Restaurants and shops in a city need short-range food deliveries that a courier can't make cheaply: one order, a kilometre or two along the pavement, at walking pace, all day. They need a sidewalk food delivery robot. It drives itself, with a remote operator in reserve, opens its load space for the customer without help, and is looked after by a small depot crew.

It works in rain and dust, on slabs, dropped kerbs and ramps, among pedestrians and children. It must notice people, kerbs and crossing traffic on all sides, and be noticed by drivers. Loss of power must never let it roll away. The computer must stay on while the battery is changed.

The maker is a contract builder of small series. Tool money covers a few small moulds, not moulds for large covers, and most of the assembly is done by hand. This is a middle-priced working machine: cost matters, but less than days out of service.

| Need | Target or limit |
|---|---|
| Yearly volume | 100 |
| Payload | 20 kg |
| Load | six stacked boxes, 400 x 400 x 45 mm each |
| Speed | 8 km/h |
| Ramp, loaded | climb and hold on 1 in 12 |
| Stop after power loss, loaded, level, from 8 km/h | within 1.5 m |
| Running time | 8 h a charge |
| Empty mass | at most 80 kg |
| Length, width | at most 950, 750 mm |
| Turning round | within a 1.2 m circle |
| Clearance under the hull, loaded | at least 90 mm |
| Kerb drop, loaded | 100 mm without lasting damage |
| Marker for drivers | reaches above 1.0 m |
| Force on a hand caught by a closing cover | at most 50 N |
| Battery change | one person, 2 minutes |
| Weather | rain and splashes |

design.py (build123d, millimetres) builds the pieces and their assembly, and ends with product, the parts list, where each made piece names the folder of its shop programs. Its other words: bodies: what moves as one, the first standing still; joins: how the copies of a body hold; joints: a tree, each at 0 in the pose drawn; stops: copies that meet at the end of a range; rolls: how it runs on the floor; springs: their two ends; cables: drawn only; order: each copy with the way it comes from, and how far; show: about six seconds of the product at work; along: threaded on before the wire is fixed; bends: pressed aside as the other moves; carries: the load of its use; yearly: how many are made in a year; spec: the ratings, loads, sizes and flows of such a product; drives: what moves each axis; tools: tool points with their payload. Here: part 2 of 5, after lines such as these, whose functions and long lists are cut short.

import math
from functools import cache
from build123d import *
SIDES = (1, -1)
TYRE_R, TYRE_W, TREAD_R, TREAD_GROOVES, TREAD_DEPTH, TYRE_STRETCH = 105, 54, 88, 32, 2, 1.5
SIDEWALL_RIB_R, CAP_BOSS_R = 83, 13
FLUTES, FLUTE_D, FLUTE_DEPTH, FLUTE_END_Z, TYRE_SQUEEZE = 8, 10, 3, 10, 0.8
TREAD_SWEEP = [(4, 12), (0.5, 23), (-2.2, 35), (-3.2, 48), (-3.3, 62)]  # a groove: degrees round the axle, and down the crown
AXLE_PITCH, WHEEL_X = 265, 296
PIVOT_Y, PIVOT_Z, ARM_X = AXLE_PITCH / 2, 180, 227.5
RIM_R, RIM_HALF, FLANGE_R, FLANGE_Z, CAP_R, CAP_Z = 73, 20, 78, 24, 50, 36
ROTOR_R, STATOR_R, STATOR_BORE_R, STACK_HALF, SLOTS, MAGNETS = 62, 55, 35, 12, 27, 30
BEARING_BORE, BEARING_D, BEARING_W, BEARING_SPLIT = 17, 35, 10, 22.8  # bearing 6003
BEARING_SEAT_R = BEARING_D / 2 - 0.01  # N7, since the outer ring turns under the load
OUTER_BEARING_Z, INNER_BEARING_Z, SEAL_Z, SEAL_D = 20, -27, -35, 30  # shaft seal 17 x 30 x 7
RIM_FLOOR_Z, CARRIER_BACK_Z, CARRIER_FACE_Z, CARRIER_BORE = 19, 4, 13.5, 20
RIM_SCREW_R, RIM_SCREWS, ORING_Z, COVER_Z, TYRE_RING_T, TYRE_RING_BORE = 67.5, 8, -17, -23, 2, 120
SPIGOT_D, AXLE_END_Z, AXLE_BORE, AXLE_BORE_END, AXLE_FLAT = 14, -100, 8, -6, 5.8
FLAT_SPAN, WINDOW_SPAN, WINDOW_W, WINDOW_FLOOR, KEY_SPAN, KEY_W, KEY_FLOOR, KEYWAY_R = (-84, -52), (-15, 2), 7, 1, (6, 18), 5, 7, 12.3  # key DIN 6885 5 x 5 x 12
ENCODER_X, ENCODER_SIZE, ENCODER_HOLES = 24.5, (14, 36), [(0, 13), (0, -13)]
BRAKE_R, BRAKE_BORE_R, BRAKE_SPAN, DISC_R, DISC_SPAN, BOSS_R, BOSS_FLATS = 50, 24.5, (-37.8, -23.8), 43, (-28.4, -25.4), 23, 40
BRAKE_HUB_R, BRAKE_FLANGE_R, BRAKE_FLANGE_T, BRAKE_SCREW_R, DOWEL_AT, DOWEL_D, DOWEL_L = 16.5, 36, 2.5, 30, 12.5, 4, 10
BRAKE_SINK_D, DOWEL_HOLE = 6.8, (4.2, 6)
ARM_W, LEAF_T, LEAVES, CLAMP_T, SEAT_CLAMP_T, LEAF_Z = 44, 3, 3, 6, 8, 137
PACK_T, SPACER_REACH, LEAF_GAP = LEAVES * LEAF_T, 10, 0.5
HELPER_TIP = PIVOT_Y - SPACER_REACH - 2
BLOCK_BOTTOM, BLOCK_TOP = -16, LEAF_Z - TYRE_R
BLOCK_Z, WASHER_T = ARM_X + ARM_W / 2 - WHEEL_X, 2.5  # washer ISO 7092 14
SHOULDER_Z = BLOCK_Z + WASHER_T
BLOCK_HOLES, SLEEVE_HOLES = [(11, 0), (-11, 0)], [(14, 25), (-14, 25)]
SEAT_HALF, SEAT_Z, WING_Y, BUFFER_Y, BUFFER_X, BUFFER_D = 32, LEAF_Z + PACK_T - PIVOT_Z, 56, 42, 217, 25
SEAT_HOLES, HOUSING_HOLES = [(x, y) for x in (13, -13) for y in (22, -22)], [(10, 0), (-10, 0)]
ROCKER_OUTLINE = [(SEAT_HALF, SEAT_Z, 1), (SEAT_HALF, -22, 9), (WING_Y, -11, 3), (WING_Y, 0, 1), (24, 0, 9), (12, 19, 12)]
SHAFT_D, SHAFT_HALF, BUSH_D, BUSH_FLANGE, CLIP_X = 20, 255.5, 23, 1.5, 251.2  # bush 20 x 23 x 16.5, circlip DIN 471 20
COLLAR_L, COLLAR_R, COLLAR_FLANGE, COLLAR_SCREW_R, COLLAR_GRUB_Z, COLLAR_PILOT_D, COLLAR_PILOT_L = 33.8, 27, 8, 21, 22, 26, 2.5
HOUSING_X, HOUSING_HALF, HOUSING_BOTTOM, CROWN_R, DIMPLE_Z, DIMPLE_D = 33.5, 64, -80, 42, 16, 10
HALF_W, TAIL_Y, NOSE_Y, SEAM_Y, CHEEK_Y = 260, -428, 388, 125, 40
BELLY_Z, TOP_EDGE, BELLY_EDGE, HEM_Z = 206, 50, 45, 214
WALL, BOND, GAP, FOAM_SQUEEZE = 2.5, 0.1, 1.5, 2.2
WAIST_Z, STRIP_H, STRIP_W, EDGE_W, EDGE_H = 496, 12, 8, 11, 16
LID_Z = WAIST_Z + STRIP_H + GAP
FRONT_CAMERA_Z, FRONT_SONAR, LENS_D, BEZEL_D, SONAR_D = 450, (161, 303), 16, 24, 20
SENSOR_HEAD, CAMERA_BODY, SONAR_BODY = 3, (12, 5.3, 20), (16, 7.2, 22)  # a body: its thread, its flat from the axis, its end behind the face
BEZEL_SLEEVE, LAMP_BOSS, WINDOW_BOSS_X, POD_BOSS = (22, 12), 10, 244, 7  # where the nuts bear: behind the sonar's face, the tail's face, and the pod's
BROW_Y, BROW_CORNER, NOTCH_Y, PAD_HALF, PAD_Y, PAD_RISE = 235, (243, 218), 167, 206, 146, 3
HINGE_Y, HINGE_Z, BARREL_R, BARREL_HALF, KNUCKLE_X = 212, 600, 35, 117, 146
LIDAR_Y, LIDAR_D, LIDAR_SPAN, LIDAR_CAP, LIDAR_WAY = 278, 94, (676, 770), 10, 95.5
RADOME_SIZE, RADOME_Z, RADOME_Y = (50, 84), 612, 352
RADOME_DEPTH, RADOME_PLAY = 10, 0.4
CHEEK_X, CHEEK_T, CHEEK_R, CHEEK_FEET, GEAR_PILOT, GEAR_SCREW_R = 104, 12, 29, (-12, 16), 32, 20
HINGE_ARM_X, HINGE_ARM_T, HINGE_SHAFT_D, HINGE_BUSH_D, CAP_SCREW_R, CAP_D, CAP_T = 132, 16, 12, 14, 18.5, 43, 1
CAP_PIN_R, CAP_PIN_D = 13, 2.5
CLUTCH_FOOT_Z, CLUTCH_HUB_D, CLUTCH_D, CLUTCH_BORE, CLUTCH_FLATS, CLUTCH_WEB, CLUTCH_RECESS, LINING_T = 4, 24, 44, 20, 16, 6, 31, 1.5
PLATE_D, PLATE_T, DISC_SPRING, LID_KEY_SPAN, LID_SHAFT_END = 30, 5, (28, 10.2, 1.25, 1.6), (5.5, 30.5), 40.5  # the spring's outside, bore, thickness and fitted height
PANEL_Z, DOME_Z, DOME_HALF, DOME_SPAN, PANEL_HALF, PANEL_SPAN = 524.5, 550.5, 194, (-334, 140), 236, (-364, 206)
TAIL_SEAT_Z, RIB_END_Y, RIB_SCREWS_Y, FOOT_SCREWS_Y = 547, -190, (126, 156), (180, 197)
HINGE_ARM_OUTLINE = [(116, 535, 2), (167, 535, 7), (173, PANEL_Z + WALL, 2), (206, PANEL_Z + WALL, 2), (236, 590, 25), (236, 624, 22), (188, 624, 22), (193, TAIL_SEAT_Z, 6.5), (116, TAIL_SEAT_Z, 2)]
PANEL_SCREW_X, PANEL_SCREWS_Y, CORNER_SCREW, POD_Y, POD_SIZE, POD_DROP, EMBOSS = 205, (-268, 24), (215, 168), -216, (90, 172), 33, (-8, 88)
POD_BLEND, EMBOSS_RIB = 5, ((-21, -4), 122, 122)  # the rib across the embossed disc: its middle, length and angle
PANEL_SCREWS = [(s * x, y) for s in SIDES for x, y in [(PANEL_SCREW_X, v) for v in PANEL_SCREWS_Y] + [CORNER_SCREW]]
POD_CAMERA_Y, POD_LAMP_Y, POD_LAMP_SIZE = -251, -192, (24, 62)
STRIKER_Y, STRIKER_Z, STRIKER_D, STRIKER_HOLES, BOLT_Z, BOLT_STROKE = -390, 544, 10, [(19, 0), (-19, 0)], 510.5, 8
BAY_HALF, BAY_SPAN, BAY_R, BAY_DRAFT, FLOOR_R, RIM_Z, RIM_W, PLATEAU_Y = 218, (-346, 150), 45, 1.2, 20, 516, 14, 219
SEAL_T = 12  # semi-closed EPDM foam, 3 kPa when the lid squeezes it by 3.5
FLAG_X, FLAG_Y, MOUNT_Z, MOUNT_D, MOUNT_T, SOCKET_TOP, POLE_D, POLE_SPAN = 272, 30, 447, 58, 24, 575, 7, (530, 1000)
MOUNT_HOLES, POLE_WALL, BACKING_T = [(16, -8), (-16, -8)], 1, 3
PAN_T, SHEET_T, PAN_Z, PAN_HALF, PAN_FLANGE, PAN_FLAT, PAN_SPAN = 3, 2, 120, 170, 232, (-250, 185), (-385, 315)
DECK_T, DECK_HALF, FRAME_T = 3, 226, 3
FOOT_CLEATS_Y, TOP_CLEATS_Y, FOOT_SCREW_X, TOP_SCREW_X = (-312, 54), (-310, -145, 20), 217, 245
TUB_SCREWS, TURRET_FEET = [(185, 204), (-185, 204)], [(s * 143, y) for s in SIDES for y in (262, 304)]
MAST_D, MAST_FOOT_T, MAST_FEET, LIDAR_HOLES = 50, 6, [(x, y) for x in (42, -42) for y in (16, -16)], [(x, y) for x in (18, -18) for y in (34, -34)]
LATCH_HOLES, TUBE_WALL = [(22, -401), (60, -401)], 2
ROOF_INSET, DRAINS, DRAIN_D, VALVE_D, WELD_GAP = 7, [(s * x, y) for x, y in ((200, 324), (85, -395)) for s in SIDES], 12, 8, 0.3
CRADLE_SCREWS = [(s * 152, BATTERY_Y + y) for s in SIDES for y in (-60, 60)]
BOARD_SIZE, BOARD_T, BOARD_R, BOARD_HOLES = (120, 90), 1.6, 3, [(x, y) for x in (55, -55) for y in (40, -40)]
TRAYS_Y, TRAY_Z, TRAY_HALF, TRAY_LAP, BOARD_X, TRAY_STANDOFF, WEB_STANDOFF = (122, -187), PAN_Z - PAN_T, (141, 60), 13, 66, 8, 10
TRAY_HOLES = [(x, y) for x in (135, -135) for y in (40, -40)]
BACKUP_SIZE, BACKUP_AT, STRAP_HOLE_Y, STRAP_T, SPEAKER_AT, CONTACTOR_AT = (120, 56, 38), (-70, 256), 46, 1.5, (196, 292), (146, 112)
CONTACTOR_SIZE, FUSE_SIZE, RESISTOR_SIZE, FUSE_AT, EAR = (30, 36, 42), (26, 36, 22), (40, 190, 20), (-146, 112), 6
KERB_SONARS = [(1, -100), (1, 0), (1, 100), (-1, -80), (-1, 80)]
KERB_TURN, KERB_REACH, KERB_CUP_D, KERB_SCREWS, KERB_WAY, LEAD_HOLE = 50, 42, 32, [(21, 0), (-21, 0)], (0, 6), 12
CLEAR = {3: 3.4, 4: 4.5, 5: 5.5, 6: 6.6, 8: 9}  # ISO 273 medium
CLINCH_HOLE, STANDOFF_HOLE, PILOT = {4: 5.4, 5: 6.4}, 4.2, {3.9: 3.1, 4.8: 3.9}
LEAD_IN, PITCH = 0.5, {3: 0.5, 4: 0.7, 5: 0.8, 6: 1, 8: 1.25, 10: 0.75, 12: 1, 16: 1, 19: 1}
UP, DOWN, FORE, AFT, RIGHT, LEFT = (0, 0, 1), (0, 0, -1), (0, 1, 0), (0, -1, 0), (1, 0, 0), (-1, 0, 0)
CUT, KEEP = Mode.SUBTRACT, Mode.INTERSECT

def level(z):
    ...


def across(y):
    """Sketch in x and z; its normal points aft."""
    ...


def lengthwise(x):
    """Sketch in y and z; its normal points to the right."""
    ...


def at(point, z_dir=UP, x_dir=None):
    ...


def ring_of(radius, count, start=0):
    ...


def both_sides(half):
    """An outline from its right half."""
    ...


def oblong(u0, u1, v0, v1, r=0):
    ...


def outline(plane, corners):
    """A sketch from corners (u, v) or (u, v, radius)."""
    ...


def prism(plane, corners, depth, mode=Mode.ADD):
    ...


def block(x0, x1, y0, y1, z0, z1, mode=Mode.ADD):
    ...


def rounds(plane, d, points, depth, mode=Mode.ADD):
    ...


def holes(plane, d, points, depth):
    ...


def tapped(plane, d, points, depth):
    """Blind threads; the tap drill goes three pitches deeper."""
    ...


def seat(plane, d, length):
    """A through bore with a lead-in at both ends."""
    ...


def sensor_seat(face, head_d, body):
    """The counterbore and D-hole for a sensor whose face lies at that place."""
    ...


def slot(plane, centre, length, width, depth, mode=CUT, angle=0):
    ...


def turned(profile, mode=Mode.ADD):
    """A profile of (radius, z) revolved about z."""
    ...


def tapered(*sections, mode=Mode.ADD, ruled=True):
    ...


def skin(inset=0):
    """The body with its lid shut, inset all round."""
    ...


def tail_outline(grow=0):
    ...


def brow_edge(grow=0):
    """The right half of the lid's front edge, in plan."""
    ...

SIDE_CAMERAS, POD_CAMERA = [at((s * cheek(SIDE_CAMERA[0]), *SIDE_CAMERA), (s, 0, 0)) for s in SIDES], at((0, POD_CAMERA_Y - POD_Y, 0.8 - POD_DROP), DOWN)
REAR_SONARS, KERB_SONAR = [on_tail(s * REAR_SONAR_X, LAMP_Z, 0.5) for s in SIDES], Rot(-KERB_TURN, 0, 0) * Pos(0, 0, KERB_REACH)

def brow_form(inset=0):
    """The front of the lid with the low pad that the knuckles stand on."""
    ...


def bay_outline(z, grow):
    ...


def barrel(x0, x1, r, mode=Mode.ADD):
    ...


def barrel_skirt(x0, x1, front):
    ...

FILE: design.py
@cache
def make_right_leg():
    with BuildPart() as part:
        prism(across(314), [(151, WAIST_Z), (151, WAIST_Z + 4), (128, WAIST_Z + 4), (128, 580), (110, 580), (110, 548), (124, 536), (124, WAIST_Z)], 62)
        add(skin(WALL + BOND), mode=KEEP)
        holes(level(WAIST_Z), CLEAR[4], TURRET_FEET, 4)
    return part.part


@cache
def make_left_leg():
    with BuildPart() as part:
        add(mirror(make_right_leg(), Plane.YZ, mode=Mode.PRIVATE))
    return part.part


def radome_outline(grow=0):
    (w, h), z = RADOME_SIZE, RADOME_Z
    return oblong(-w / 2 - grow, w / 2 + grow, z - h / 2 - grow, z + h / 2 + grow, 14 + grow)


@cache
def make_radome():
    with BuildPart() as part:
        prism(across(RADOME_Y), radome_outline(), RADOME_DEPTH)
        chamfer(part.faces().sort_by(Axis.Y)[-1].edges(), 1.5)
        chamfer(part.faces().sort_by(Axis.Y)[0].edges(), LEAD_IN)
        prism(across(RADOME_Y - MOULD_WALL), radome_outline(-WALL), RADOME_DEPTH, CUT)
    return part.part


@cache
def make_mast_foot():
    with BuildPart() as part:
        prism(level(0), oblong(-52, 52, -28, 28, 6), MAST_FOOT_T)
        holes(level(0), CLEAR[4], MAST_FEET, MAST_FOOT_T)
        holes(level(0), 30, [(0, 0)], MAST_FOOT_T)
    return part.part


MAST_L = LIDAR_SPAN[0] - WAIST_Z - MAST_FOOT_T - FRAME_T


@cache
def make_mast_tube():
    with BuildPart() as part:
        rounds(level(0), MAST_D, [(0, 0)], MAST_L)
        holes(level(0), MAST_D - 2 * TUBE_WALL, [(0, 0)], MAST_L)
    return part.part


@cache
def make_mast_head():
    with BuildPart() as part:
        rounds(level(0), LIDAR_D - 2, [(0, 0)], FRAME_T)
        holes(level(0), CLEAR[4], LIDAR_HOLES, FRAME_T)
        holes(level(0), 30, [(0, 0)], FRAME_T)
    return part.part


GEAR_HOLES, CAP_HOLES, CAP_THREAD, CHEEK_THREAD, FOOT_THREAD, LID_KEYWAY = ring_of(GEAR_SCREW_R, 4, 45), ring_of(CAP_SCREW_R, 3), 9, 15, 11, (4, 7.8)
ARM_OUTLINE = [(y - HINGE_Y, z - HINGE_Z, r) for y, z, r in HINGE_ARM_OUTLINE]
CHEEK_OUTLINE = both_sides([(CHEEK_R - 4, WAIST_Z - HINGE_Z, 1), (CHEEK_R, CHEEK_R, CHEEK_R - 2)])


@cache
def make_hinge_cheek():
    """About the hinge's axis; carries the gear motor on the right and the pin on the left."""
    with BuildPart() as part:
        prism(lengthwise(-CHEEK_T / 2), CHEEK_OUTLINE, CHEEK_T)
        seat(lengthwise(-CHEEK_T / 2), GEAR_PILOT, CHEEK_T)
        holes(lengthwise(-CHEEK_T / 2), CLEAR[5], GEAR_HOLES, CHEEK_T)
        tapped(level(WAIST_Z - HINGE_Z), 6, [(0, y) for y in CHEEK_FEET], CHEEK_THREAD)
    return part.part


PIN_R, PIN_PILOT_R, PIN_SHOULDER_Z, PIN_BORE = HINGE_SHAFT_D / 2 - 0.015, GEAR_PILOT / 2 - 0.02, HINGE_ARM_X - HINGE_ARM_T / 2 - CHEEK_X - 1, 7
PIN_OUTSIDE = [(25.5, -8), (26, -7.5), (26, 0), (PIN_PILOT_R, 0), (PIN_PILOT_R, 7.5), (PIN_PILOT_R - 0.5, 8), (10, 8), (10, PIN_SHOULDER_Z), (PIN_R, PIN_SHOULDER_Z), (PIN_R, PIN_SHOULDER_Z + 13), (PIN_R - 1, PIN_SHOULDER_Z + 14)]


@cache
def make_hinge_pin():
    with BuildPart() as part:
        turned(PIN_OUTSIDE + [(PIN_BORE / 2, PIN_OUTSIDE[-1][1]), (PIN_BORE / 2, PIN_OUTSIDE[0][1])])
        holes(level(0), 5, GEAR_HOLES, -8)
    return part.part


def hinge_arm(bore, side):
    face = lengthwise(-HINGE_ARM_T / 2)
    prism(face, ARM_OUTLINE, HINGE_ARM_T)
    seat(face, bore, HINGE_ARM_T)
    tapped(lengthwise(side * HINGE_ARM_T / 2), 3, CAP_HOLES, -side * CAP_THREAD)
    holes(level(530 - HINGE_Z), CLEAR[5], [(0, y - HINGE_Y) for y in RIB_SCREWS_Y], TAIL_SEAT_Z - 530)
    tapped(level(PANEL_Z + WALL - HINGE_Z), 5, [(0, y - HINGE_Y) for y in FOOT_SCREWS_Y], FOOT_THREAD)


@cache
def make_drive_arm():
    with BuildPart() as part:
        hinge_arm(CLUTCH_BORE, 1)
        holes(lengthwise(HINGE_ARM_T / 2), CLUTCH_RECESS, [(0, 0)], CLUTCH_WEB - HINGE_ARM_T)
        chamfer(part.edges(Select.LAST).filter_by(GeomType.CIRCLE).sort_by(Axis.X)[-1], LEAD_IN)
    return part.part


WEB_Z = HINGE_ARM_X - HINGE_ARM_T / 2 - CHEEK_X
LINING_Z, PLATE_Z = WEB_Z - LINING_T, WEB_Z + CLUTCH_WEB + LINING_T
CLUTCH_R, CLUTCH_END_Z, FLATS_Z = CLUTCH_BORE / 2 - 0.03, PLATE_Z + PLATE_T - 0.5, PLATE_Z - 1
CLUTCH_OUTSIDE = [(CLUTCH_HUB_D / 2 - 0.5, CLUTCH_FOOT_Z), (CLUTCH_HUB_D / 2, CLUTCH_FOOT_Z + 0.5), (CLUTCH_HUB_D / 2, LINING_Z - 3), (CLUTCH_D / 2, LINING_Z - 3), (CLUTCH_D / 2, LINING_Z),
                  (CLUTCH_R, LINING_Z), (CLUTCH_R, CLUTCH_END_Z - 0.5), (CLUTCH_R - 0.5, CLUTCH_END_Z)]


@cache
def make_clutch_hub():
    with BuildPart() as part:
        turned([(0, CLUTCH_FOOT_Z), *CLUTCH_OUTSIDE, (0, CLUTCH_END_Z)])
        seat(level(CLUTCH_FOOT_Z), HINGE_SHAFT_D, CLUTCH_END_Z - CLUTCH_FOOT_Z)
        block(-LID_KEYWAY[0] / 2, LID_KEYWAY[0] / 2, 0, LID_KEYWAY[1], CLUTCH_FOOT_Z, CLUTCH_END_Z, CUT)  # keyway DIN 6885 4 x 4
        for s in SIDES:
            block(s * (CLUTCH_FLATS / 2 - 0.05), s * CLUTCH_BORE, -CLUTCH_BORE, CLUTCH_BORE, FLATS_Z, CLUTCH_END_Z, CUT)
    return part.part


@cache
def make_clutch_plate():
    with BuildPart() as part:
        rounds(level(0), PLATE_D, [(0, 0)], PLATE_T)
        with BuildSketch():
            Circle(CLUTCH_BORE / 2 + 0.1)
            Rectangle(CLUTCH_FLATS + 0.1, PLATE_D, mode=KEEP)
        extrude(amount=PLATE_T, mode=CUT)
    return part.part


@cache
def make_idle_arm():
    with BuildPart() as part:
        hinge_arm(HINGE_BUSH_D, -1)
    return part.part


@cache
def make_right_knuckle():
    x0, boss = BARREL_HALF + GAP, HINGE_ARM_X + HINGE_ARM_T / 2
    screws = [(HINGE_Y + u, HINGE_Z + v) for u, v in CAP_HOLES]
    with BuildPart() as part:
        barrel(x0, KNUCKLE_X, BARREL_R)
        barrel_skirt(x0, KNUCKLE_X, [(HINGE_Y, 560), (HINGE_Y, HINGE_Z)])
        fillet([e for e in part.faces().sort_by(Axis.X)[-1].edges() if e.center().Z > 580], 4)
        add(skin(-PAD_RISE - 0.6), mode=CUT)
        barrel(x0, boss, BARREL_R - 3, CUT)
        block(x0, boss, HINGE_Y - 27, HINGE_Y + 24, 550, HINGE_Z, CUT)
        block(x0, boss + 3.6, HINGE_Y - 2.5, HINGE_Y + 2.5, 550, HINGE_Z + 3, CUT)  # cable way
        barrel(KNUCKLE_X - CAP_T, KNUCKLE_X, CAP_D / 2 + GAP, CUT)
        barrel(boss, KNUCKLE_X, 10, CUT)  # room for the clutch's nut
        with Locations(lengthwise(KNUCKLE_X - CAP_T)):
            with Locations(*screws):
                CounterSinkHole(CLEAR[3] / 2, 3.4, 8, 90)
    return part.part


@cache
def make_left_knuckle():
    with BuildPart() as part:
        add(mirror(make_right_knuckle(), Plane.YZ, mode=Mode.PRIVATE))
    return part.part


@cache
def make_knuckle_cap():
    """Sticks over the knuckle's screws, and is prised off at its seam."""
    with BuildPart() as part:
        rounds(level(0), CAP_D, [(0, 0)], CAP_T)
        holes(level(0), CAP_PIN_D, ring_of(CAP_PIN_R, 3, 80), CAP_T)
    return part.part


# ---------------------------------------------------------------- lid, drawn shut

@cache
def make_lid_skin():
    with BuildPart() as part:
        add(skin())
        add(skin(WALL), mode=CUT)
        block(-300, 300, -500, SEAM_Y - GAP / 2, LID_Z, 600, KEEP)
        prism(across(-380), tail_outline(GAP + 1), 80, CUT)
    return part.part


@cache
def make_lid_seam():
    """The bead of sealant between skin and brow."""
    with BuildPart() as part:
        add(skin(0.5))
        add(skin(WALL), mode=CUT)
        block(-300, 300, SEAM_Y - GAP / 2, SEAM_Y + GAP / 2, LID_Z, 600, KEEP)
    return part.part


def brow_outline():
    gap = KNUCKLE_X - 1.5
    return both_sides([(HALF_W + 10, SEAM_Y + GAP / 2), *brow_edge(), (gap, BROW_Y), (gap, 187, 4.5), (BARREL_HALF + GAP, 187), (BARREL_HALF + GAP, NOTCH_Y, 4.5)])


@cache
def make_lid_brow():
    with BuildPart() as part:
        add(brow_form())
        add(brow_form(WALL), mode=CUT)
        prism(level(LID_Z), brow_outline(), 100, KEEP)
    return part.part


@cache
def dome_form(rise=0):
    """All that lies under the inner panel's face to the bay, or under a face higher by rise."""
    (y0, y1), low, high, g = DOME_SPAN, PANEL_Z + rise, DOME_Z + rise, rise * 0.4
    depth = high - low
    with BuildPart() as part:
        tapered((level(low), oblong(-DOME_HALF - g, DOME_HALF + g, y0 - g, y1 + g, 40 + g)),
                (level(high), oblong(depth - DOME_HALF - g, DOME_HALF + g - depth, y0 - g + depth, y1 + g - depth, 40 + g - depth)))
        for s in SIDES:
            tapered(*[(level(z), oblong(*sorted((s * (98 + g - d), s * 260)), 106 + g - d, 200, 6 + d - g)) for z, d in ((low - 1, -1), (high + 1, depth + 1))], mode=CUT)
        y, r = EMBOSS
        loft([level(z) * Pos(0, y) * Face(Wire.make_circle(radius - g / 2)) for z, radius in ((high - 2, r - 5), (high + 1, r + 2.5))], mode=CUT)
        middle, length, angle = EMBOSS_RIB
        tapered(*[(Plane(Pos(*middle, z) * Rot(0, 0, angle)), oblong(-length / 2 - w, length / 2 + w, -w, w, 0.9 * w)) for z, w in ((high - 3.2, 2 - g / 2), (high - 1, 7.5 - g / 2))], mode=CUT)
        block(-280, 280, -410, 250, PANEL_Z - 50 - rise, low)
    return part.part


def panel_outline():
    return both_sides([(PANEL_HALF, PANEL_SPAN[0], 58), (PANEL_HALF, PANEL_SPAN[1], 12), (BARREL_HALF + 4, PANEL_SPAN[1], 4), (BARREL_HALF + 4, NOTCH_Y - 1, 5)])


def panel_holes():
    return ([(CLEAR[4], point) for point in PANEL_SCREWS] + [(CLEAR[5], (s * HINGE_ARM_X, y)) for s in SIDES for y in FOOT_SCREWS_Y]
            + [(CLEAR[4], (0, POD_Y + s * 68)) for s in SIDES] + [(10, (0, POD_CAMERA_Y)), (10, (0, POD_LAMP_Y))])


@cache
def make_lid_panel():
    with BuildPart() as part:
        add(dome_form(WALL))
        add(dome_form(), mode=CUT)
        prism(level(PANEL_Z), panel_outline(), 60, KEEP)
        for d, point in panel_holes():
            holes(level(PANEL_Z - 1), d, [point], 60)
    return part.part


@cache
def make_lid_seal():
    with BuildPart() as part:
        prism(level(0), bay_outline(RIM_Z, 13)[1], SEAL_T)
        prism(level(0), bay_outline(RIM_Z, 2)[1], SEAL_T, CUT)
    return part.part


@cache
def make_pod():
    def ring(d):
        w, l = POD_SIZE
        return oblong(d - w / 2, w / 2 - d, d - l / 2, l / 2 - d, 32 - d)

    def shape(inset, mode):
        drop = POD_DROP - inset
        tapered(*[(level(-z), ring(d)) for z, d in ((0, inset), (drop, inset + drop / 3))], mode=mode)
    with BuildPart() as part:
        shape(0, Mode.ADD)
        fillet(part.edges().group_by(Axis.Z)[0], 3)
        tapered(*[(level(-z), ring(d)) for z, d in ((0, -POD_BLEND), (1, -POD_BLEND), (3, -1), (7, 2), (12, 4.5))])
        shape(3, CUT)
        rounds(level(0), 10, [(0, s * 68) for s in SIDES], 2 - POD_DROP)
        holes(level(0), PILOT[3.9], [(0, s * 68) for s in SIDES], -14)
        prism(level(-POD_DROP), oblong(-30, 30, -72, 72, 18), 0.8, CUT)
        rounds(Plane(POD_CAMERA), LENS_D + 6, [(0, 0)], -POD_BOSS)
        sensor_seat(POD_CAMERA, LENS_D, CAMERA_BODY)
        w, l = (v / 2 + BOND for v in POD_LAMP_SIZE)
        prism(level(-POD_DROP), oblong(-w, w, POD_LAMP_Y - POD_Y - l, POD_LAMP_Y - POD_Y + l, 2), 5, CUT)
    return part.part


def lid_pad(x0, x1, y0, y1, form=skin):
    """A bonding flange under the lid's skin."""
    with BuildPart() as pad:
        block(x0, x1, y0, y1, 540, 600)
        add(form(WALL + BOND), mode=KEEP)
        add(form(WALL + 3), mode=CUT)
    return pad.part


@cache
def make_right_rib():
    x, half, y, (u, v) = HINGE_ARM_X, HINGE_ARM_T / 2, PANEL_SCREWS_Y[1], CORNER_SCREW
    with BuildPart() as part:
        prism(lengthwise(x - 2), [(RIB_END_Y, 566), (-100, 556), (80, 556), (112, 552), (112, 600), (RIB_END_Y, 600)], 4)
        block(x - half, x + half, 112, 166, TAIL_SEAT_Z, 600)
        block(x, PANEL_SCREW_X, y - 2, y + 2, 558, 600)
        block(x, u, v - 6, v - 2, TAIL_SEAT_Z, 600)
        rounds(level(PANEL_Z + WALL), 11, [(PANEL_SCREW_X, y), CORNER_SCREW], 70)
        add(skin(WALL + 1), mode=KEEP)
        add(lid_pad(x - 25, x + 25, RIB_END_Y, PAD_Y - 2))
        add(lid_pad(x, PANEL_SCREW_X + 12, y - 14, y + 14))
        add(lid_pad(u - 7, u + 12, v - 14, v + 14))
        holes(level(TAIL_SEAT_Z), PILOT[4.8], [(x, w) for w in RIB_SCREWS_Y], 16)
        holes(level(PANEL_Z + WALL), PILOT[3.9], [(PANEL_SCREW_X, y), CORNER_SCREW], 14)
    return part.part


@cache
def make_left_rib():
    with BuildPart() as part:
        add(mirror(make_right_rib(), Plane.YZ, mode=Mode.PRIVATE))
    return part.part


@cache
def make_right_post():
    x, y = PANEL_SCREW_X, PANEL_SCREWS_Y[0]
    with BuildPart() as part:
        rounds(level(PANEL_Z + WALL), 11, [(x, y)], 70)
        add(skin(WALL + 1), mode=KEEP)
        add(lid_pad(x - 18, x + 14, y - 18, y + 18))
        holes(level(PANEL_Z + WALL), PILOT[3.9], [(x, y)], 14)
    return part.part


@cache
def make_left_post():
    with BuildPart() as part:
        add(mirror(make_right_post(), Plane.YZ, mode=Mode.PRIVATE))
    return part.part


@cache
def make_striker_block():
    with BuildPart() as part:
        prism(level(STRIKER_Z), oblong(-32, 32, STRIKER_Y - 14, STRIKER_Y + 22, 8), 40)
        add(skin(WALL + BOND), mode=KEEP)
        holes(level(STRIKER_Z), STRIKER_D + 4.5, [(0, STRIKER_Y)], 2)
        holes(level(STRIKER_Z), PILOT[3.9], [(x, STRIKER_Y + y) for x, y in STRIKER_HOLES], 12)
    return part.part


@cache
def make_striker_plate():
    with BuildPart() as part:
        prism(level(0), oblong(-27, 27, -10, 10, 5), 2)
        holes(level(0), CLEAR[4], STRIKER_HOLES, 2)
        holes(level(0), STRIKER_D + 0.2, [(0, 0)], 2)
    return part.part


STRIKER_R, NECK_Z, NECK_R, NECK_W = STRIKER_D / 2, BOLT_Z + 0.7 - STRIKER_Z, 2.75, 6
STRIKER_OUTSIDE = [(STRIKER_R + 2, 2), (STRIKER_R + 2, 0), (STRIKER_R, 0), (STRIKER_R, NECK_Z - 5), (1.5, NECK_Z - 11)]


@cache
def make_striker_pin():
    with BuildPart() as part:
        turned([(0, 2), *STRIKER_OUTSIDE, (0, NECK_Z - 11)])
        turned(oblong(NECK_R, STRIKER_D, NECK_Z - NECK_W / 2, NECK_Z + NECK_W / 2), CUT)
    return part.part


# ---------------------------------------------------------------- flag

@cache
def make_flag_mount():
    """About its centre on the side panel, z outward, y up."""
    top = Plane((0, MOUNT_D / 2, FLAG_X - HALF_W), RIGHT, FORE)
    with BuildPart() as part:
        turned([(0, 0), (MOUNT_D / 2, 0), (MOUNT_D / 2, MOUNT_T, 4), (0, MOUNT_T)])
        holes(top, 22.4, [(0, 0)], -3)
        holes(top, 14.1, [(0, 0)], -21)
        holes(top, 8, [(0, 0)], -41)
        holes(level(0), 8, [(0, -8)], 14)
        holes(level(0), PILOT[3.9], MOUNT_HOLES, 14)
    return part.part


SOCKET_Z = MOUNT_Z + MOUNT_D / 2 - 3


SOCKET_L, POLE_SEAT_Z, SOCKET_BORE = SOCKET_TOP - SOCKET_Z, POLE_SPAN[0] - SOCKET_Z, 5
SOCKET_OUTSIDE = [(6.5, -17), (7, -16.5), (7, 0), (11, 0), (11, 34), (7, 58), (6, SOCKET_L - 1), (5, SOCKET_L)]


@cache
def make_flag_socket():
    with BuildPart() as part:
        turned(SOCKET_OUTSIDE + [(SOCKET_BORE / 2, SOCKET_L), (SOCKET_BORE / 2, -17)])
        holes(level(SOCKET_L), POLE_D + 0.1, [(0, 0)], POLE_SEAT_Z - SOCKET_L)
    return part.part


@cache
def make_flag_backing():
    """Spreads a push on the flag over the inside of the panel."""
    with BuildPart() as part:
        prism(level(0), oblong(-60, 25, -50, 17, 8), BACKING_T)
        holes(level(0), CLEAR[4], MOUNT_HOLES, BACKING_T)
        holes(level(0), 14, [(0, -8)], BACKING_T)
    return part.part


@cache
def make_flag():
    """From the top of the pole."""
    with BuildPart() as part:
        prism(lengthwise(-6), [(7, -35, 4.5), (7, 98, 18), (-70, 148, 12), (-70, 20, 24), (-8, -18, 10), (-7, -35, 4.5)], 12)
        fillet(part.edges().filter_by(Axis.X, reverse=True), 3.5)
        for s in SIDES:
            prism(lengthwise(s * 6), [(-5, -4, 4), (-5, 94, 10), (-62, 131, 6), (-62, 25, 16)], -s, CUT)
        holes(level(-35), POLE_D + 0.1, [(0, 0)], 35)
        holes(level(0), 5.2, [(0, 0)], 86)
    return part.part


# ---------------------------------------------------------------- wheels

FLUTE_R = RIM_R - FLUTE_DEPTH + FLUTE_D / 2
FLUTE_CENTRES = ring_of(FLUTE_R, FLUTES, 180 / FLUTES)


@cache
def make_tyre():
    half, bead, bore = TYRE_W / 2, FLANGE_R + 0.5, RIM_R - TYRE_STRETCH
    inner, outer = COVER_Z - TYRE_SQUEEZE, RIM_HALF + TYRE_SQUEEZE
    crown = (half ** 2 + (TYRE_R - TREAD_R) ** 2) / (2 * (TYRE_R - TREAD_R))
    vee = [(crown - TREAD_DEPTH, -0.6), (crown + 1, -2.7), (crown + 1, 2.7), (crown - TREAD_DEPTH, 0.6)]
    with BuildPart() as grooves:
        for s in SIDES:
            stations = [Rot(0, 0, -turn) * Pos(TYRE_R - crown, 0, 0) * Rot(0, -s * lean, 0) for turn, lean in TREAD_SWEEP]
            tapered(*[(Plane(station), vee) for station in stations], ruled=False)
    with BuildPart() as part:
        with BuildSketch(Plane.XZ):
            with BuildLine():
                sides = Polyline((TREAD_R, half), (bead, half), (bead, outer), (bore, outer), (bore, inner), (bead, inner), (bead, -half), (TREAD_R, -half))
                ThreePointArc(sides @ 1, (TYRE_R, 0), sides @ 0)
            make_face()
        revolve(axis=Axis.Z)
        rounds(level(inner), FLUTE_D - 0.4, ring_of(FLUTE_R - TYRE_STRETCH, FLUTES, 180 / FLUTES), FLUTE_END_Z - 1 - inner)
        for s in SIDES:
            turned(oblong(TYRE_R - TREAD_DEPTH - 1, TYRE_R + 1, *sorted((s * 3.5, s * 5.3))), CUT)
            turned([(SIDEWALL_RIB_R + u, s * (half + v)) for u, v in both_sides([(1.2, 0), (0.6, 0.7)])])
        with PolarLocations(0, TREAD_GROOVES, 180 / TREAD_GROOVES):
            add(grooves.part, mode=CUT)
    return part.part


RIM_HOLES, RIM_THREAD = ring_of(RIM_SCREW_R, RIM_SCREWS), 10
RIM_OUTSIDE = [(RIM_R - 1, -RIM_HALF), (RIM_R, 1 - RIM_HALF), (RIM_R, RIM_HALF), (FLANGE_R, RIM_HALF), (FLANGE_R, FLANGE_Z - 1), (FLANGE_R - 1, FLANGE_Z),
               (CAP_R + 2, FLANGE_Z), (CAP_R, CAP_Z - 2.5), (CAP_R - 2, CAP_Z - 0.5), (CAP_BOSS_R + 0.5, CAP_Z - 0.5), (CAP_BOSS_R, CAP_Z)]

RIM_INSIDE = [(0, 32), (14, 32), (14, OUTER_BEARING_Z + BEARING_W), (BEARING_SEAT_R, OUTER_BEARING_Z + BEARING_W), (BEARING_SEAT_R, RIM_FLOOR_Z + 0.5), (BEARING_SEAT_R + 0.5, RIM_FLOOR_Z),
              (ROTOR_R - 3, RIM_FLOOR_Z), (ROTOR_R - 3, STACK_HALF + 1), (ROTOR_R, STACK_HALF + 1), (ROTOR_R, 1 - RIM_HALF), (ROTOR_R + 0.6, -RIM_HALF)]


@cache
def make_rim():
    with BuildPart() as part:
        turned(RIM_OUTSIDE + [(0, CAP_Z)] + RIM_INSIDE)
        tapped(level(-RIM_HALF), 4, RIM_HOLES, RIM_THREAD)
        holes(level(-RIM_HALF), FLUTE_D, FLUTE_CENTRES, RIM_HALF + FLUTE_END_Z)
    return part.part


SPIGOT_R, SPIGOT_Z, COVER_FACE_Z, COVER_BOSS_Z, GROOVE_R, GROOVE_W = ROTOR_R - 0.03, -13.5, -18.5, SEAL_Z - 1, ROTOR_R - 1.55, 2.7
COVER_R, BOSS_SQUARE = RIM_R - 0.1, oblong(*[s * (BOSS_FLATS / 2 - 0.05) for s in (-1, 1, -1, 1)], 2)
COVER_OUTSIDE = [(BOSS_R - 1, COVER_BOSS_Z), (BOSS_R, COVER_BOSS_Z + 1), (BOSS_R, COVER_Z), (COVER_R - 1, COVER_Z), (COVER_R, COVER_Z + 1), (COVER_R, -RIM_HALF),
                 (SPIGOT_R, -RIM_HALF), (SPIGOT_R, SPIGOT_Z - 0.5), (SPIGOT_R - 0.5, SPIGOT_Z)]
COVER_INSIDE = [(ROTOR_R - 5, SPIGOT_Z), (ROTOR_R - 5, COVER_FACE_Z), (BEARING_SEAT_R + 0.5, COVER_FACE_Z), (BEARING_SEAT_R, COVER_FACE_Z - 0.5), (BEARING_SEAT_R, INNER_BEARING_Z),
                (SEAL_D / 2, INNER_BEARING_Z), (SEAL_D / 2, COVER_BOSS_Z + 0.5), (SEAL_D / 2 + 0.5, COVER_BOSS_Z)]


@cache
def make_motor_cover():
    with BuildPart() as part:
        turned(COVER_OUTSIDE + COVER_INSIDE)
        turned(oblong(GROOVE_R, ROTOR_R, ORING_Z - GROOVE_W / 2, ORING_Z + GROOVE_W / 2), CUT)
        holes(level(COVER_Z), CLEAR[4], RIM_HOLES, -COVER_Z - RIM_HALF)
        holes(level(COVER_Z), FLUTE_D, FLUTE_CENTRES, -COVER_Z - RIM_HALF)
        with BuildSketch(level(COVER_Z)):
            Circle(BOSS_R + 1)
            add(outline(Plane.XY, BOSS_SQUARE), mode=CUT)
        extrude(amount=COVER_BOSS_Z - COVER_Z, mode=CUT)
    return part.part


@cache
def make_tyre_ring():
    """Keeps the tyre on. Every other screw of the cover passes through it, so the motor stays shut while a tyre is changed."""
    with BuildPart() as part:
        rounds(level(0), 2 * FLANGE_R, [(0, 0)], TYRE_RING_T)
        holes(level(0), TYRE_RING_BORE, [(0, 0)], TYRE_RING_T)
        holes(level(0), CLEAR[8], RIM_HOLES[::2], TYRE_RING_T)
        holes(level(0), CLEAR[4], RIM_HOLES[1::2], TYRE_RING_T)
    return part.part


BRAKE_HOLES, BRAKE_BACK_Z, BRAKE_PILOT_Z = ring_of(BRAKE_SCREW_R, 3), BRAKE_SPAN[0] - BRAKE_FLANGE_T, BRAKE_SPAN[0] + 1
BRAKE_FLANGE_OUTSIDE = [(BRAKE_HUB_R - 0.5, BLOCK_Z), (BRAKE_HUB_R, BLOCK_Z + 0.5), (BRAKE_HUB_R, BRAKE_BACK_Z), (BRAKE_FLANGE_R, BRAKE_BACK_Z), (BRAKE_FLANGE_R, BRAKE_SPAN[0]),
                        (BRAKE_BORE_R - 0.03, BRAKE_SPAN[0]), (BRAKE_BORE_R - 0.03, BRAKE_PILOT_Z - 0.3), (BRAKE_BORE_R - 0.33, BRAKE_PILOT_Z)]
BRAKE_FLANGE_INSIDE = [(BEARING_BORE / 2 + 0.5, BRAKE_PILOT_Z), (BEARING_BORE / 2 + 0.02, BRAKE_PILOT_Z - 0.5), (BEARING_BORE / 2 + 0.02, SHOULDER_Z), (SPIGOT_D / 2 + 0.25, SHOULDER_Z), (SPIGOT_D / 2 + 0.25, BLOCK_Z)]


@cache
def make_brake_flange():
    """Clamped between the axle's shoulder and the axle block, and dowelled to the block; it shuts the brake's back."""
    with BuildPart() as part:
        turned(BRAKE_FLANGE_OUTSIDE + BRAKE_FLANGE_INSIDE)
        holes(level(BLOCK_Z), DOWEL_D, [(0, -DOWEL_AT)], BRAKE_PILOT_Z - BLOCK_Z)
        with Locations(*on_level(BRAKE_HOLES, BRAKE_BACK_Z, DOWN)):
            CounterSinkHole(CLEAR[3] / 2, BRAKE_SINK_D / 2, BRAKE_FLANGE_T, 90)
    return part.part


THREAD_END_Z, RELIEF_R, RELIEF_W, AXLE_TIP_Z = BLOCK_Z - ARM_W + 2, 5.8, 3, OUTER_BEARING_Z + BEARING_W
JOURNAL_R, HUB_R, STUB_R, KEY_SEAT_W = BEARING_BORE / 2 - 0.01, CARRIER_BORE / 2 - 0.015, SPIGOT_D / 2 - 0.015, KEY_W - 0.02
AXLE_OUTSIDE = [(STUB_R - 1, AXLE_END_Z), (STUB_R, AXLE_END_Z + 1), (STUB_R, SHOULDER_Z), (JOURNAL_R - 0.3, SHOULDER_Z), (JOURNAL_R, SHOULDER_Z + 1), (JOURNAL_R, INNER_BEARING_Z + BEARING_W),
                (11, INNER_BEARING_Z + BEARING_W), (11, CARRIER_BACK_Z), (HUB_R, CARRIER_BACK_Z), (HUB_R, OUTER_BEARING_Z - 0.3), (HUB_R - 0.3, OUTER_BEARING_Z), (JOURNAL_R, OUTER_BEARING_Z),
                (JOURNAL_R, AXLE_TIP_Z - 0.5), (JOURNAL_R - 0.5, AXLE_TIP_Z)]


@cache
def make_axle():
    # The window is potted with silicone round the cable, which isn't drawn
    with BuildPart() as part:
        turned([(0, AXLE_END_Z), *AXLE_OUTSIDE, (0, AXLE_TIP_Z)])
        turned(oblong(RELIEF_R, SPIGOT_D, THREAD_END_Z, THREAD_END_Z + RELIEF_W), CUT)
        turned([(0, AXLE_END_Z), (AXLE_BORE / 2, AXLE_END_Z), (AXLE_BORE / 2, AXLE_BORE_END), (0, AXLE_BORE_END + AXLE_BORE / 2 * math.tan(math.radians(20)))], CUT)
        block(-12, -AXLE_FLAT, -12, 12, *FLAT_SPAN, CUT)
        slot(lengthwise(-12), (0, sum(WINDOW_SPAN) / 2), WINDOW_SPAN[1] - WINDOW_SPAN[0], WINDOW_W, 12 - WINDOW_FLOOR, angle=90)
        slot(lengthwise(-12), (0, sum(KEY_SPAN) / 2), KEY_SPAN[1] - KEY_SPAN[0], KEY_SEAT_W, 12 - KEY_FLOOR, angle=90)
    return part.part


CARRIER_HOLES, CARRIER_WAY = [(ENCODER_X + u, v) for u, v in ENCODER_HOLES], (0, 24)


CARRIER_OUTSIDE = [(STATOR_BORE_R - 0.5, -6), (STATOR_BORE_R - 0.02, -5.5), (STATOR_BORE_R - 0.02, STACK_HALF), (37, STACK_HALF), (37, CARRIER_FACE_Z), (16, CARRIER_FACE_Z), (16, RIM_FLOOR_Z - 0.5), (15.5, RIM_FLOOR_Z)]
CARRIER_INSIDE = [(CARRIER_BORE / 2, RIM_FLOOR_Z), (CARRIER_BORE / 2, CARRIER_BACK_Z + 0.5), (CARRIER_BORE / 2 + 0.5, CARRIER_BACK_Z), (31, CARRIER_BACK_Z), (31, -6)]


@cache
def make_stator_carrier():
    with BuildPart() as part:
        turned(CARRIER_OUTSIDE + CARRIER_INSIDE)
        block(-KEYWAY_R, 0, -KEY_W / 2, KEY_W / 2, 0, 20, CUT)
        holes(level(0), 3, CARRIER_HOLES, 20)
        holes(level(0), 6, [CARRIER_WAY], 20)
    return part.part


@cache
def make_stator():
    with BuildPart() as part:
        turned(oblong(STATOR_BORE_R, STATOR_R, -STACK_HALF, STACK_HALF))
        with PolarLocations(STATOR_R, SLOTS):
            Box(5, 2.2, 2 * STACK_HALF, mode=CUT)
        with PolarLocations(45, SLOTS, 180 / SLOTS):
            Box(12, 7.5, 2 * STACK_HALF + 9)
    return part.part


@cache
def make_rotor():
    with BuildPart() as part:
        turned(oblong(ROTOR_R - 3.5, ROTOR_R - 0.03, -STACK_HALF - 1, STACK_HALF + 1))
        with PolarLocations(STATOR_R + 2.2, MAGNETS):
            Box(3.2, 10.5, 2 * STACK_HALF)
    return part.part


# ---------------------------------------------------------------- suspension

BLOCK_OUTLINE, BLOCK_THREAD, SLEEVE_THREAD, SEAT_THREAD = oblong(-ARM_W / 2, ARM_W / 2, BLOCK_BOTTOM, BLOCK_TOP, 2), 17, 9, 15


@cache
def make_axle_block():
    half = ARM_W / 2
    with BuildPart() as part:
        prism(lengthwise(-half), BLOCK_OUTLINE, ARM_W)
        seat(lengthwise(-half), SPIGOT_D, ARM_W)
        tapped(level(BLOCK_TOP), 8, BLOCK_HOLES, -BLOCK_THREAD)
        holes(level(BLOCK_BOTTOM), 6, BLOCK_HOLES, -BLOCK_BOTTOM)
        tapped(lengthwise(-half), 4, SLEEVE_HOLES, SLEEVE_THREAD)
        holes(lengthwise(half), DOWEL_HOLE[0], [(DOWEL_AT, 0)], -DOWEL_HOLE[1])
    return part.part


def leaf_root(tip):
    prism(level(0), oblong(-ARM_W / 2, ARM_W / 2, LEAF_GAP, tip, 4), LEAF_T)
    holes(level(0), CLEAR[6], [p for p in SEAT_HOLES if p[1] > 0], LEAF_T)


@cache
def make_leaf():
    with BuildPart() as part:
        leaf_root(PIVOT_Y + ARM_W / 2)
        holes(level(0), CLEAR[8], [(x, PIVOT_Y) for x, _ in BLOCK_HOLES], LEAF_T)
    return part.part


@cache
def make_helper_leaf():
    """Its tip slides between the main leaf and the block clamp, so that it shares both bending and twist."""
    with BuildPart() as part:
        leaf_root(HELPER_TIP)
    return part.part


@cache
def make_block_spacer():
    with BuildPart() as part:
        prism(level(0), oblong(-ARM_W / 2, ARM_W / 2, -SPACER_REACH, ARM_W / 2, 4), PACK_T - LEAF_T)
        holes(level(0), CLEAR[8], BLOCK_HOLES, PACK_T - LEAF_T)
    return part.part


@cache
def make_packing():
    """Fills the half of a front arm's seat that carries no leaf."""
    with BuildPart() as part:
        leaf_root(SEAT_HALF)
    return part.part


@cache
def make_block_clamp():
    with BuildPart() as part:
        prism(level(0), oblong(-ARM_W / 2, ARM_W / 2, -ARM_W / 2, ARM_W / 2, 4), CLAMP_T)
        holes(level(0), CLEAR[8], BLOCK_HOLES, CLAMP_T)
    return part.part


@cache
def make_seat_clamp():
    with BuildPart() as part:
        prism(level(0), oblong(-ARM_W / 2, ARM_W / 2, -SEAT_HALF, SEAT_HALF, 4), SEAT_CLAMP_T)
        holes(level(0), CLEAR[6], SEAT_HOLES, SEAT_CLAMP_T)
        holes(level(0), 4, HOUSING_HOLES, SEAT_CLAMP_T)
    return part.part


@cache
def make_rocker():
    with BuildPart() as part:
        prism(lengthwise(-ARM_W / 2), both_sides(ROCKER_OUTLINE), ARM_W)
        seat(lengthwise(-ARM_W / 2), BUSH_D, ARM_W)
        tapped(level(SEAT_Z), 6, SEAT_HOLES, SEAT_THREAD)
    return part.part


CLAMP_Z, BLOCK_CLAMP_TOP = SEAT_Z - PACK_T - SEAT_CLAMP_T, BLOCK_TOP + PACK_T + CLAMP_T


MOULD_WALL, DRAFT = 3, 0.6
INSIDE_R = MOULD_WALL / 2  # where moulded walls meet
HOUSING_PARTING, POST_END, POST_SEAT = HOUSING_X - MOULD_WALL, -18, 23


def drafted(plane, box, depth, mode=Mode.ADD):
    """A box (u0, u1, v0, v1, radius) that narrows with its depth."""
    (u0, u1, v0, v1, r), d = box, abs(depth) * math.tan(math.radians(DRAFT))
    tapered((plane, oblong(u0, u1, v0, v1, r)), (plane.offset(depth), oblong(u0 + d, u1 - d, v0 + d, v1 - d, r)), mode=mode)


def housing_pocket(mode=CUT):
    drafted(level(HOUSING_BOTTOM), (-15.5, HOUSING_PARTING - 0.2, -4.5, 4.5, 2), CLAMP_Z - MOULD_WALL - HOUSING_BOTTOM, mode)
    rounds(level(CLAMP_Z), CLEAR[4], HOUSING_HOLES, -MOULD_WALL, mode)


@cache
def make_housing():
    """The cover of a rocker, about its pivot; x outward."""
    parting, floor = lengthwise(HOUSING_PARTING), HOUSING_BOTTOM + MOULD_WALL
    with BuildSketch(parting) as shape:
        add(outline(Plane.XY, both_sides([(HOUSING_HALF, HOUSING_BOTTOM, 8), (HOUSING_HALF, -10, 6), (30, 10)])))
        Circle(CROWN_R)
        fillet([v for v in shape.vertices() if abs(math.hypot(v.X, v.Y) - CROWN_R) < 0.01 and 0.5 < v.Y < 20], 18)
    hollow = offset(shape.sketch, -MOULD_WALL)
    with BuildPart() as post:
        prism(across(8), [(POST_END, floor - 1), (HOUSING_PARTING, floor - 1), (HOUSING_PARTING, CLAMP_Z + 0.3), (POST_SEAT, CLAMP_Z), (POST_END, CLAMP_Z)], 16)
        prism(level(HOUSING_BOTTOM), [(POST_END, -6.6), (HOUSING_PARTING, -7.4), (HOUSING_PARTING, 7.4), (POST_END, 6.6)], 50, KEEP)
    with BuildPart() as part:
        extrude(shape.sketch, amount=6, dir=LEFT, taper=1.5)
        extrude(hollow, amount=6, dir=LEFT, taper=-1.5, mode=CUT)
        prism(across(70), [(HOUSING_PARTING, -13), (HOUSING_PARTING - 7, -12.8), (HOUSING_PARTING - 7, -90), (HOUSING_PARTING, -90)], 140, CUT)
        extrude(shape.sketch, amount=MOULD_WALL, dir=RIGHT)
        fillet(part.faces().sort_by(Axis.X)[-1].edges(), 2)
        drafted(parting, (8 - HOUSING_HALF, HOUSING_HALF - 8, HOUSING_BOTTOM, floor, 0), -24 - HOUSING_PARTING)
        add(post.part)
        roots = [e for e in part.edges() if POST_END - 1 < e.center().X < HOUSING_PARTING + 0.1 and abs(e.center().Y) < CROWN_R and floor - 1 < e.center().Z < CLAMP_Z + 1]
        fillet([e for e in roots if e.center().X > HOUSING_PARTING - 0.1 or e.center().Z < floor], INSIDE_R)
        housing_pocket()
        block(HOUSING_X - 0.6, HOUSING_X, -70, 70, -31, -30, CUT)
        holes(lengthwise(HOUSING_X), DIMPLE_D, [(0, DIMPLE_Z)], -0.6)
    return part.part


SLEEVE_HALF, SLEEVE_LEAN, SLEEVE_END, SLEEVE_SEAT, SLEEVE_SEAT_D, SLEEVE_PLAY = ARM_W / 2 + 5, 12, 74, ARM_W / 2 + 4.4, 9, 0.2
SLEEVE_HEM = [(SLEEVE_END - 0.5, 54), (SLEEVE_END, 51.5), (SLEEVE_END, 2), (58, 2, 12), (34, -18, 12), (-33, -18)]
SLEEVE_DRAW = Plane((0, 0, 0), RIGHT, (0, -math.sin(math.radians(SLEEVE_LEAN)), math.cos(math.radians(SLEEVE_LEAN))))  # it leaves its mould along this normal


def sleeve_form(profile, half):
    """A side view between flanks that lean together along the draw."""
    with BuildPart() as part:
        prism(Plane(SLEEVE_DRAW.y_dir * 100, RIGHT, -SLEEVE_DRAW.y_dir), both_sides([(half + 1.2, -50), (half - 1.2, 90)]), 200)
        prism(lengthwise(-40), profile, 80, KEEP)
    return part.part


def sleeve_hollow():
    """The room inside, less the ribs that bear on the axle block beside each screw, and two that take a bump stop's push to the block clamp."""
    form = sleeve_form([(-29, -25), (-36, 18, 27), (-24.5, 61, 11), (27.5, 63, 23), (51.5, 51, 23), (80, 51), (80, -25)], SLEEVE_HALF - MOULD_WALL)
    with BuildPart() as part:
        add(form)
        fillet([e for e in part.edges() if abs(e.center().X) > 20 and e.center().Z > BLOCK_BOTTOM and e.center().Y < SLEEVE_END], INSIDE_R)
        for s in SIDES:
            prism(lengthwise(-30), [(s * 12 + u, BLOCK_CLAMP_TOP + v) for u, v in ((-0.8, 0), (0.8, 0), (-3.2, 20), (-5.3, 20))], 60, CUT)
            for y, z in SLEEVE_HOLES:
                for v in (-3, 3):
                    prism(Plane((s * (ARM_W / 2 + SLEEVE_PLAY), y, z), SLEEVE_DRAW.y_dir, RIGHT), [(v - 0.5, -2.5), (v + 0.5, -2.5), (v + 1, 50), (v - 1, 50)], s * 5, CUT)
    return part.part


def axle_notch(half, mode=CUT):
    """Passes the brake's flange, and a slotted socket for the axle nut."""
    prism(lengthwise(-half), [(-18, -25), (-18, 18, 17.5), (13.8, 18, 17.5), (25.3, -25)], 2 * half, mode)


@cache
def make_sleeve():
    """The cover of a leaf and its axle block, about the axle; y toward the pivot."""
    body = sleeve_form([(-39, 18, 30), (-27, 64, 14), (28, 66, 26), (52, 54, 20), *SLEEVE_HEM], SLEEVE_HALF)
    with BuildPart() as part:
        add(body)
        fillet([e for e in part.edges() if abs(e.center().X) > 20 and e.center().Z > 3 and e.center().Y < SLEEVE_END - 2], 3)
        add(sleeve_hollow(), mode=CUT)
        axle_notch(40)
        for s in SIDES:
            holes(lengthwise(s * SLEEVE_SEAT), SLEEVE_SEAT_D, SLEEVE_HOLES, s * 5)
        holes(lengthwise(-40), CLEAR[4], SLEEVE_HOLES, 80)
    with BuildPart() as upright:
        add(SLEEVE_DRAW.location.inverse() * part.part)
    return upright.part


SHAFT_R, SHAFT_CHAMFER, CLIP_GROOVE = SHAFT_D / 2 - 0.02, 0.8, (9.5, 1.3)


@cache
def make_pivot_shaft():
    with BuildPart() as part:
        rounds(level(-SHAFT_HALF), 2 * SHAFT_R, [(0, 0)], 2 * SHAFT_HALF)
        chamfer(part.edges().filter_by(GeomType.CIRCLE), SHAFT_CHAMFER)
        for s in SIDES:
            turned(oblong(CLIP_GROOVE[0], SHAFT_D, *sorted((s * CLIP_X, s * (CLIP_X + CLIP_GROOVE[1])))), CUT)
    return part.part


COLLAR_HOLES = ring_of(COLLAR_SCREW_R, 3, 180)


COLLAR_OUTSIDE = [(COLLAR_PILOT_D / 2 - 0.6, -COLLAR_PILOT_L), (COLLAR_PILOT_D / 2 - 0.1, 0.5 - COLLAR_PILOT_L), (COLLAR_PILOT_D / 2 - 0.1, 0),
                  (COLLAR_R - 0.5, 0), (COLLAR_R, 0.5), (COLLAR_R, COLLAR_FLANGE), (16, COLLAR_FLANGE), (16, COLLAR_L - 0.5), (15.5, COLLAR_L)]


@cache
def make_pivot_collar():
    with BuildPart() as part:
        turned([(0, -COLLAR_PILOT_L), *COLLAR_OUTSIDE, (0, COLLAR_L)])
        seat(level(-COLLAR_PILOT_L), SHAFT_D, COLLAR_PILOT_L + COLLAR_L)
        holes(level(0), 5, COLLAR_HOLES, COLLAR_FLANGE)
        holes(lengthwise(0), 6, [(0, COLLAR_GRUB_Z)], -20)
    return part.part


# ---------------------------------------------------------------- frame

def ramp(way):
    """Foot and top of the middle line of the pan's front (1) or rear (-1) ramp."""
    k = way > 0
    return (PAN_FLAT[k], PAN_Z + PAN_T / 2), (PAN_SPAN[k], HEM_Z - 1.6)


def on_ramp(way, x):
    (y0, z0), (y1, z1) = ramp(way)
    out = Vector(0, way * (z1 - z0), -way * (y1 - y0)).normalized()
    return at(Vector(x, (y0 + y1) / 2, (z0 + z1) / 2) + out * PAN_T / 2, tuple(out))


KERB_SEATS = [on_ramp(way, x) * Rot(0, 0, 90 + 90 * way) for way, x in KERB_SONARS]  # y runs up the ramp


@cache
def make_sonar_holder():
    """Screwed to a ramp from inside the pan, which only the lead enters."""
    shoulder = Plane(KERB_SONAR).offset(-SENSOR_HEAD)
    with BuildPart() as part:
        rounds(shoulder, KERB_CUP_D, [(0, 0)], -70)
        slot(level(0), (0, 0), 2 * KERB_SCREWS[0][0] + 10, 10, 14, Mode.ADD)
        block(-50, 50, -60, 60, -50, 0, CUT)
        holes(shoulder.offset(-MOULD_WALL), KERB_CUP_D - 2 * WALL, [(0, 0)], -70)
        sensor_seat(KERB_SONAR, SONAR_D, SONAR_BODY)
        holes(level(0), PILOT[3.9], KERB_SCREWS, 12)
    return part.part


SPEAKER_HOLES = [(SPEAKER_AT[0] + u, SPEAKER_AT[1] + v) for u, v in [(0, 0)] + ring_of(12, 6)]  # through deck and flange, into the right front wheel's arch
BUFFERS = [(s * BUFFER_X, p * PIVOT_Y + w * BUFFER_Y) for s in SIDES for p in SIDES for w in SIDES]
BUMP_STOPS = [(s * BUFFER_X, AXLE_PITCH) for s in SIDES]
FOOT_SCREWS = [(s * FOOT_SCREW_X, y) for s in SIDES for y in FOOT_CLEATS_Y]
TRAY_STANDOFFS = [(s * BOARD_X + u, v) for s in SIDES for u, v in BOARD_HOLES]
TRAY_SCREWS = [(x, y + v) for y in TRAYS_Y for x, v in TRAY_HOLES]
PAN_NUTS = CRADLE_SCREWS + [(x, y + s * (CONTACTOR_SIZE[1] / 2 + EAR)) for x, y in (CONTACTOR_AT, FUSE_AT) for s in SIDES]
RESISTOR_SEAT, RESISTOR_HOLES = on_ramp(1, 0) * at((0, 41, -PAN_T), DOWN, FORE), [(0, s * (RESISTOR_SIZE[1] / 2 + EAR)) for s in SIDES]


def tray_outline(y, inset, r):
    w, l = (v - inset for v in TRAY_HALF)
    return oblong(-w, w, y - l, y + l, r)


@cache
def make_board_tray():
    """Carries two boards, cools them, and drops out of the belly with them. It is bedded in non-setting sealant."""
    with BuildPart() as part:
        prism(level(0), tray_outline(0, 0, 8), PAN_T)
        holes(level(0), CLEAR[4], TRAY_HOLES, PAN_T)
        holes(level(0), STANDOFF_HOLE, TRAY_STANDOFFS, PAN_T)
        holes(level(0), VALVE_D, [(0, 0)], PAN_T)
    return part.part
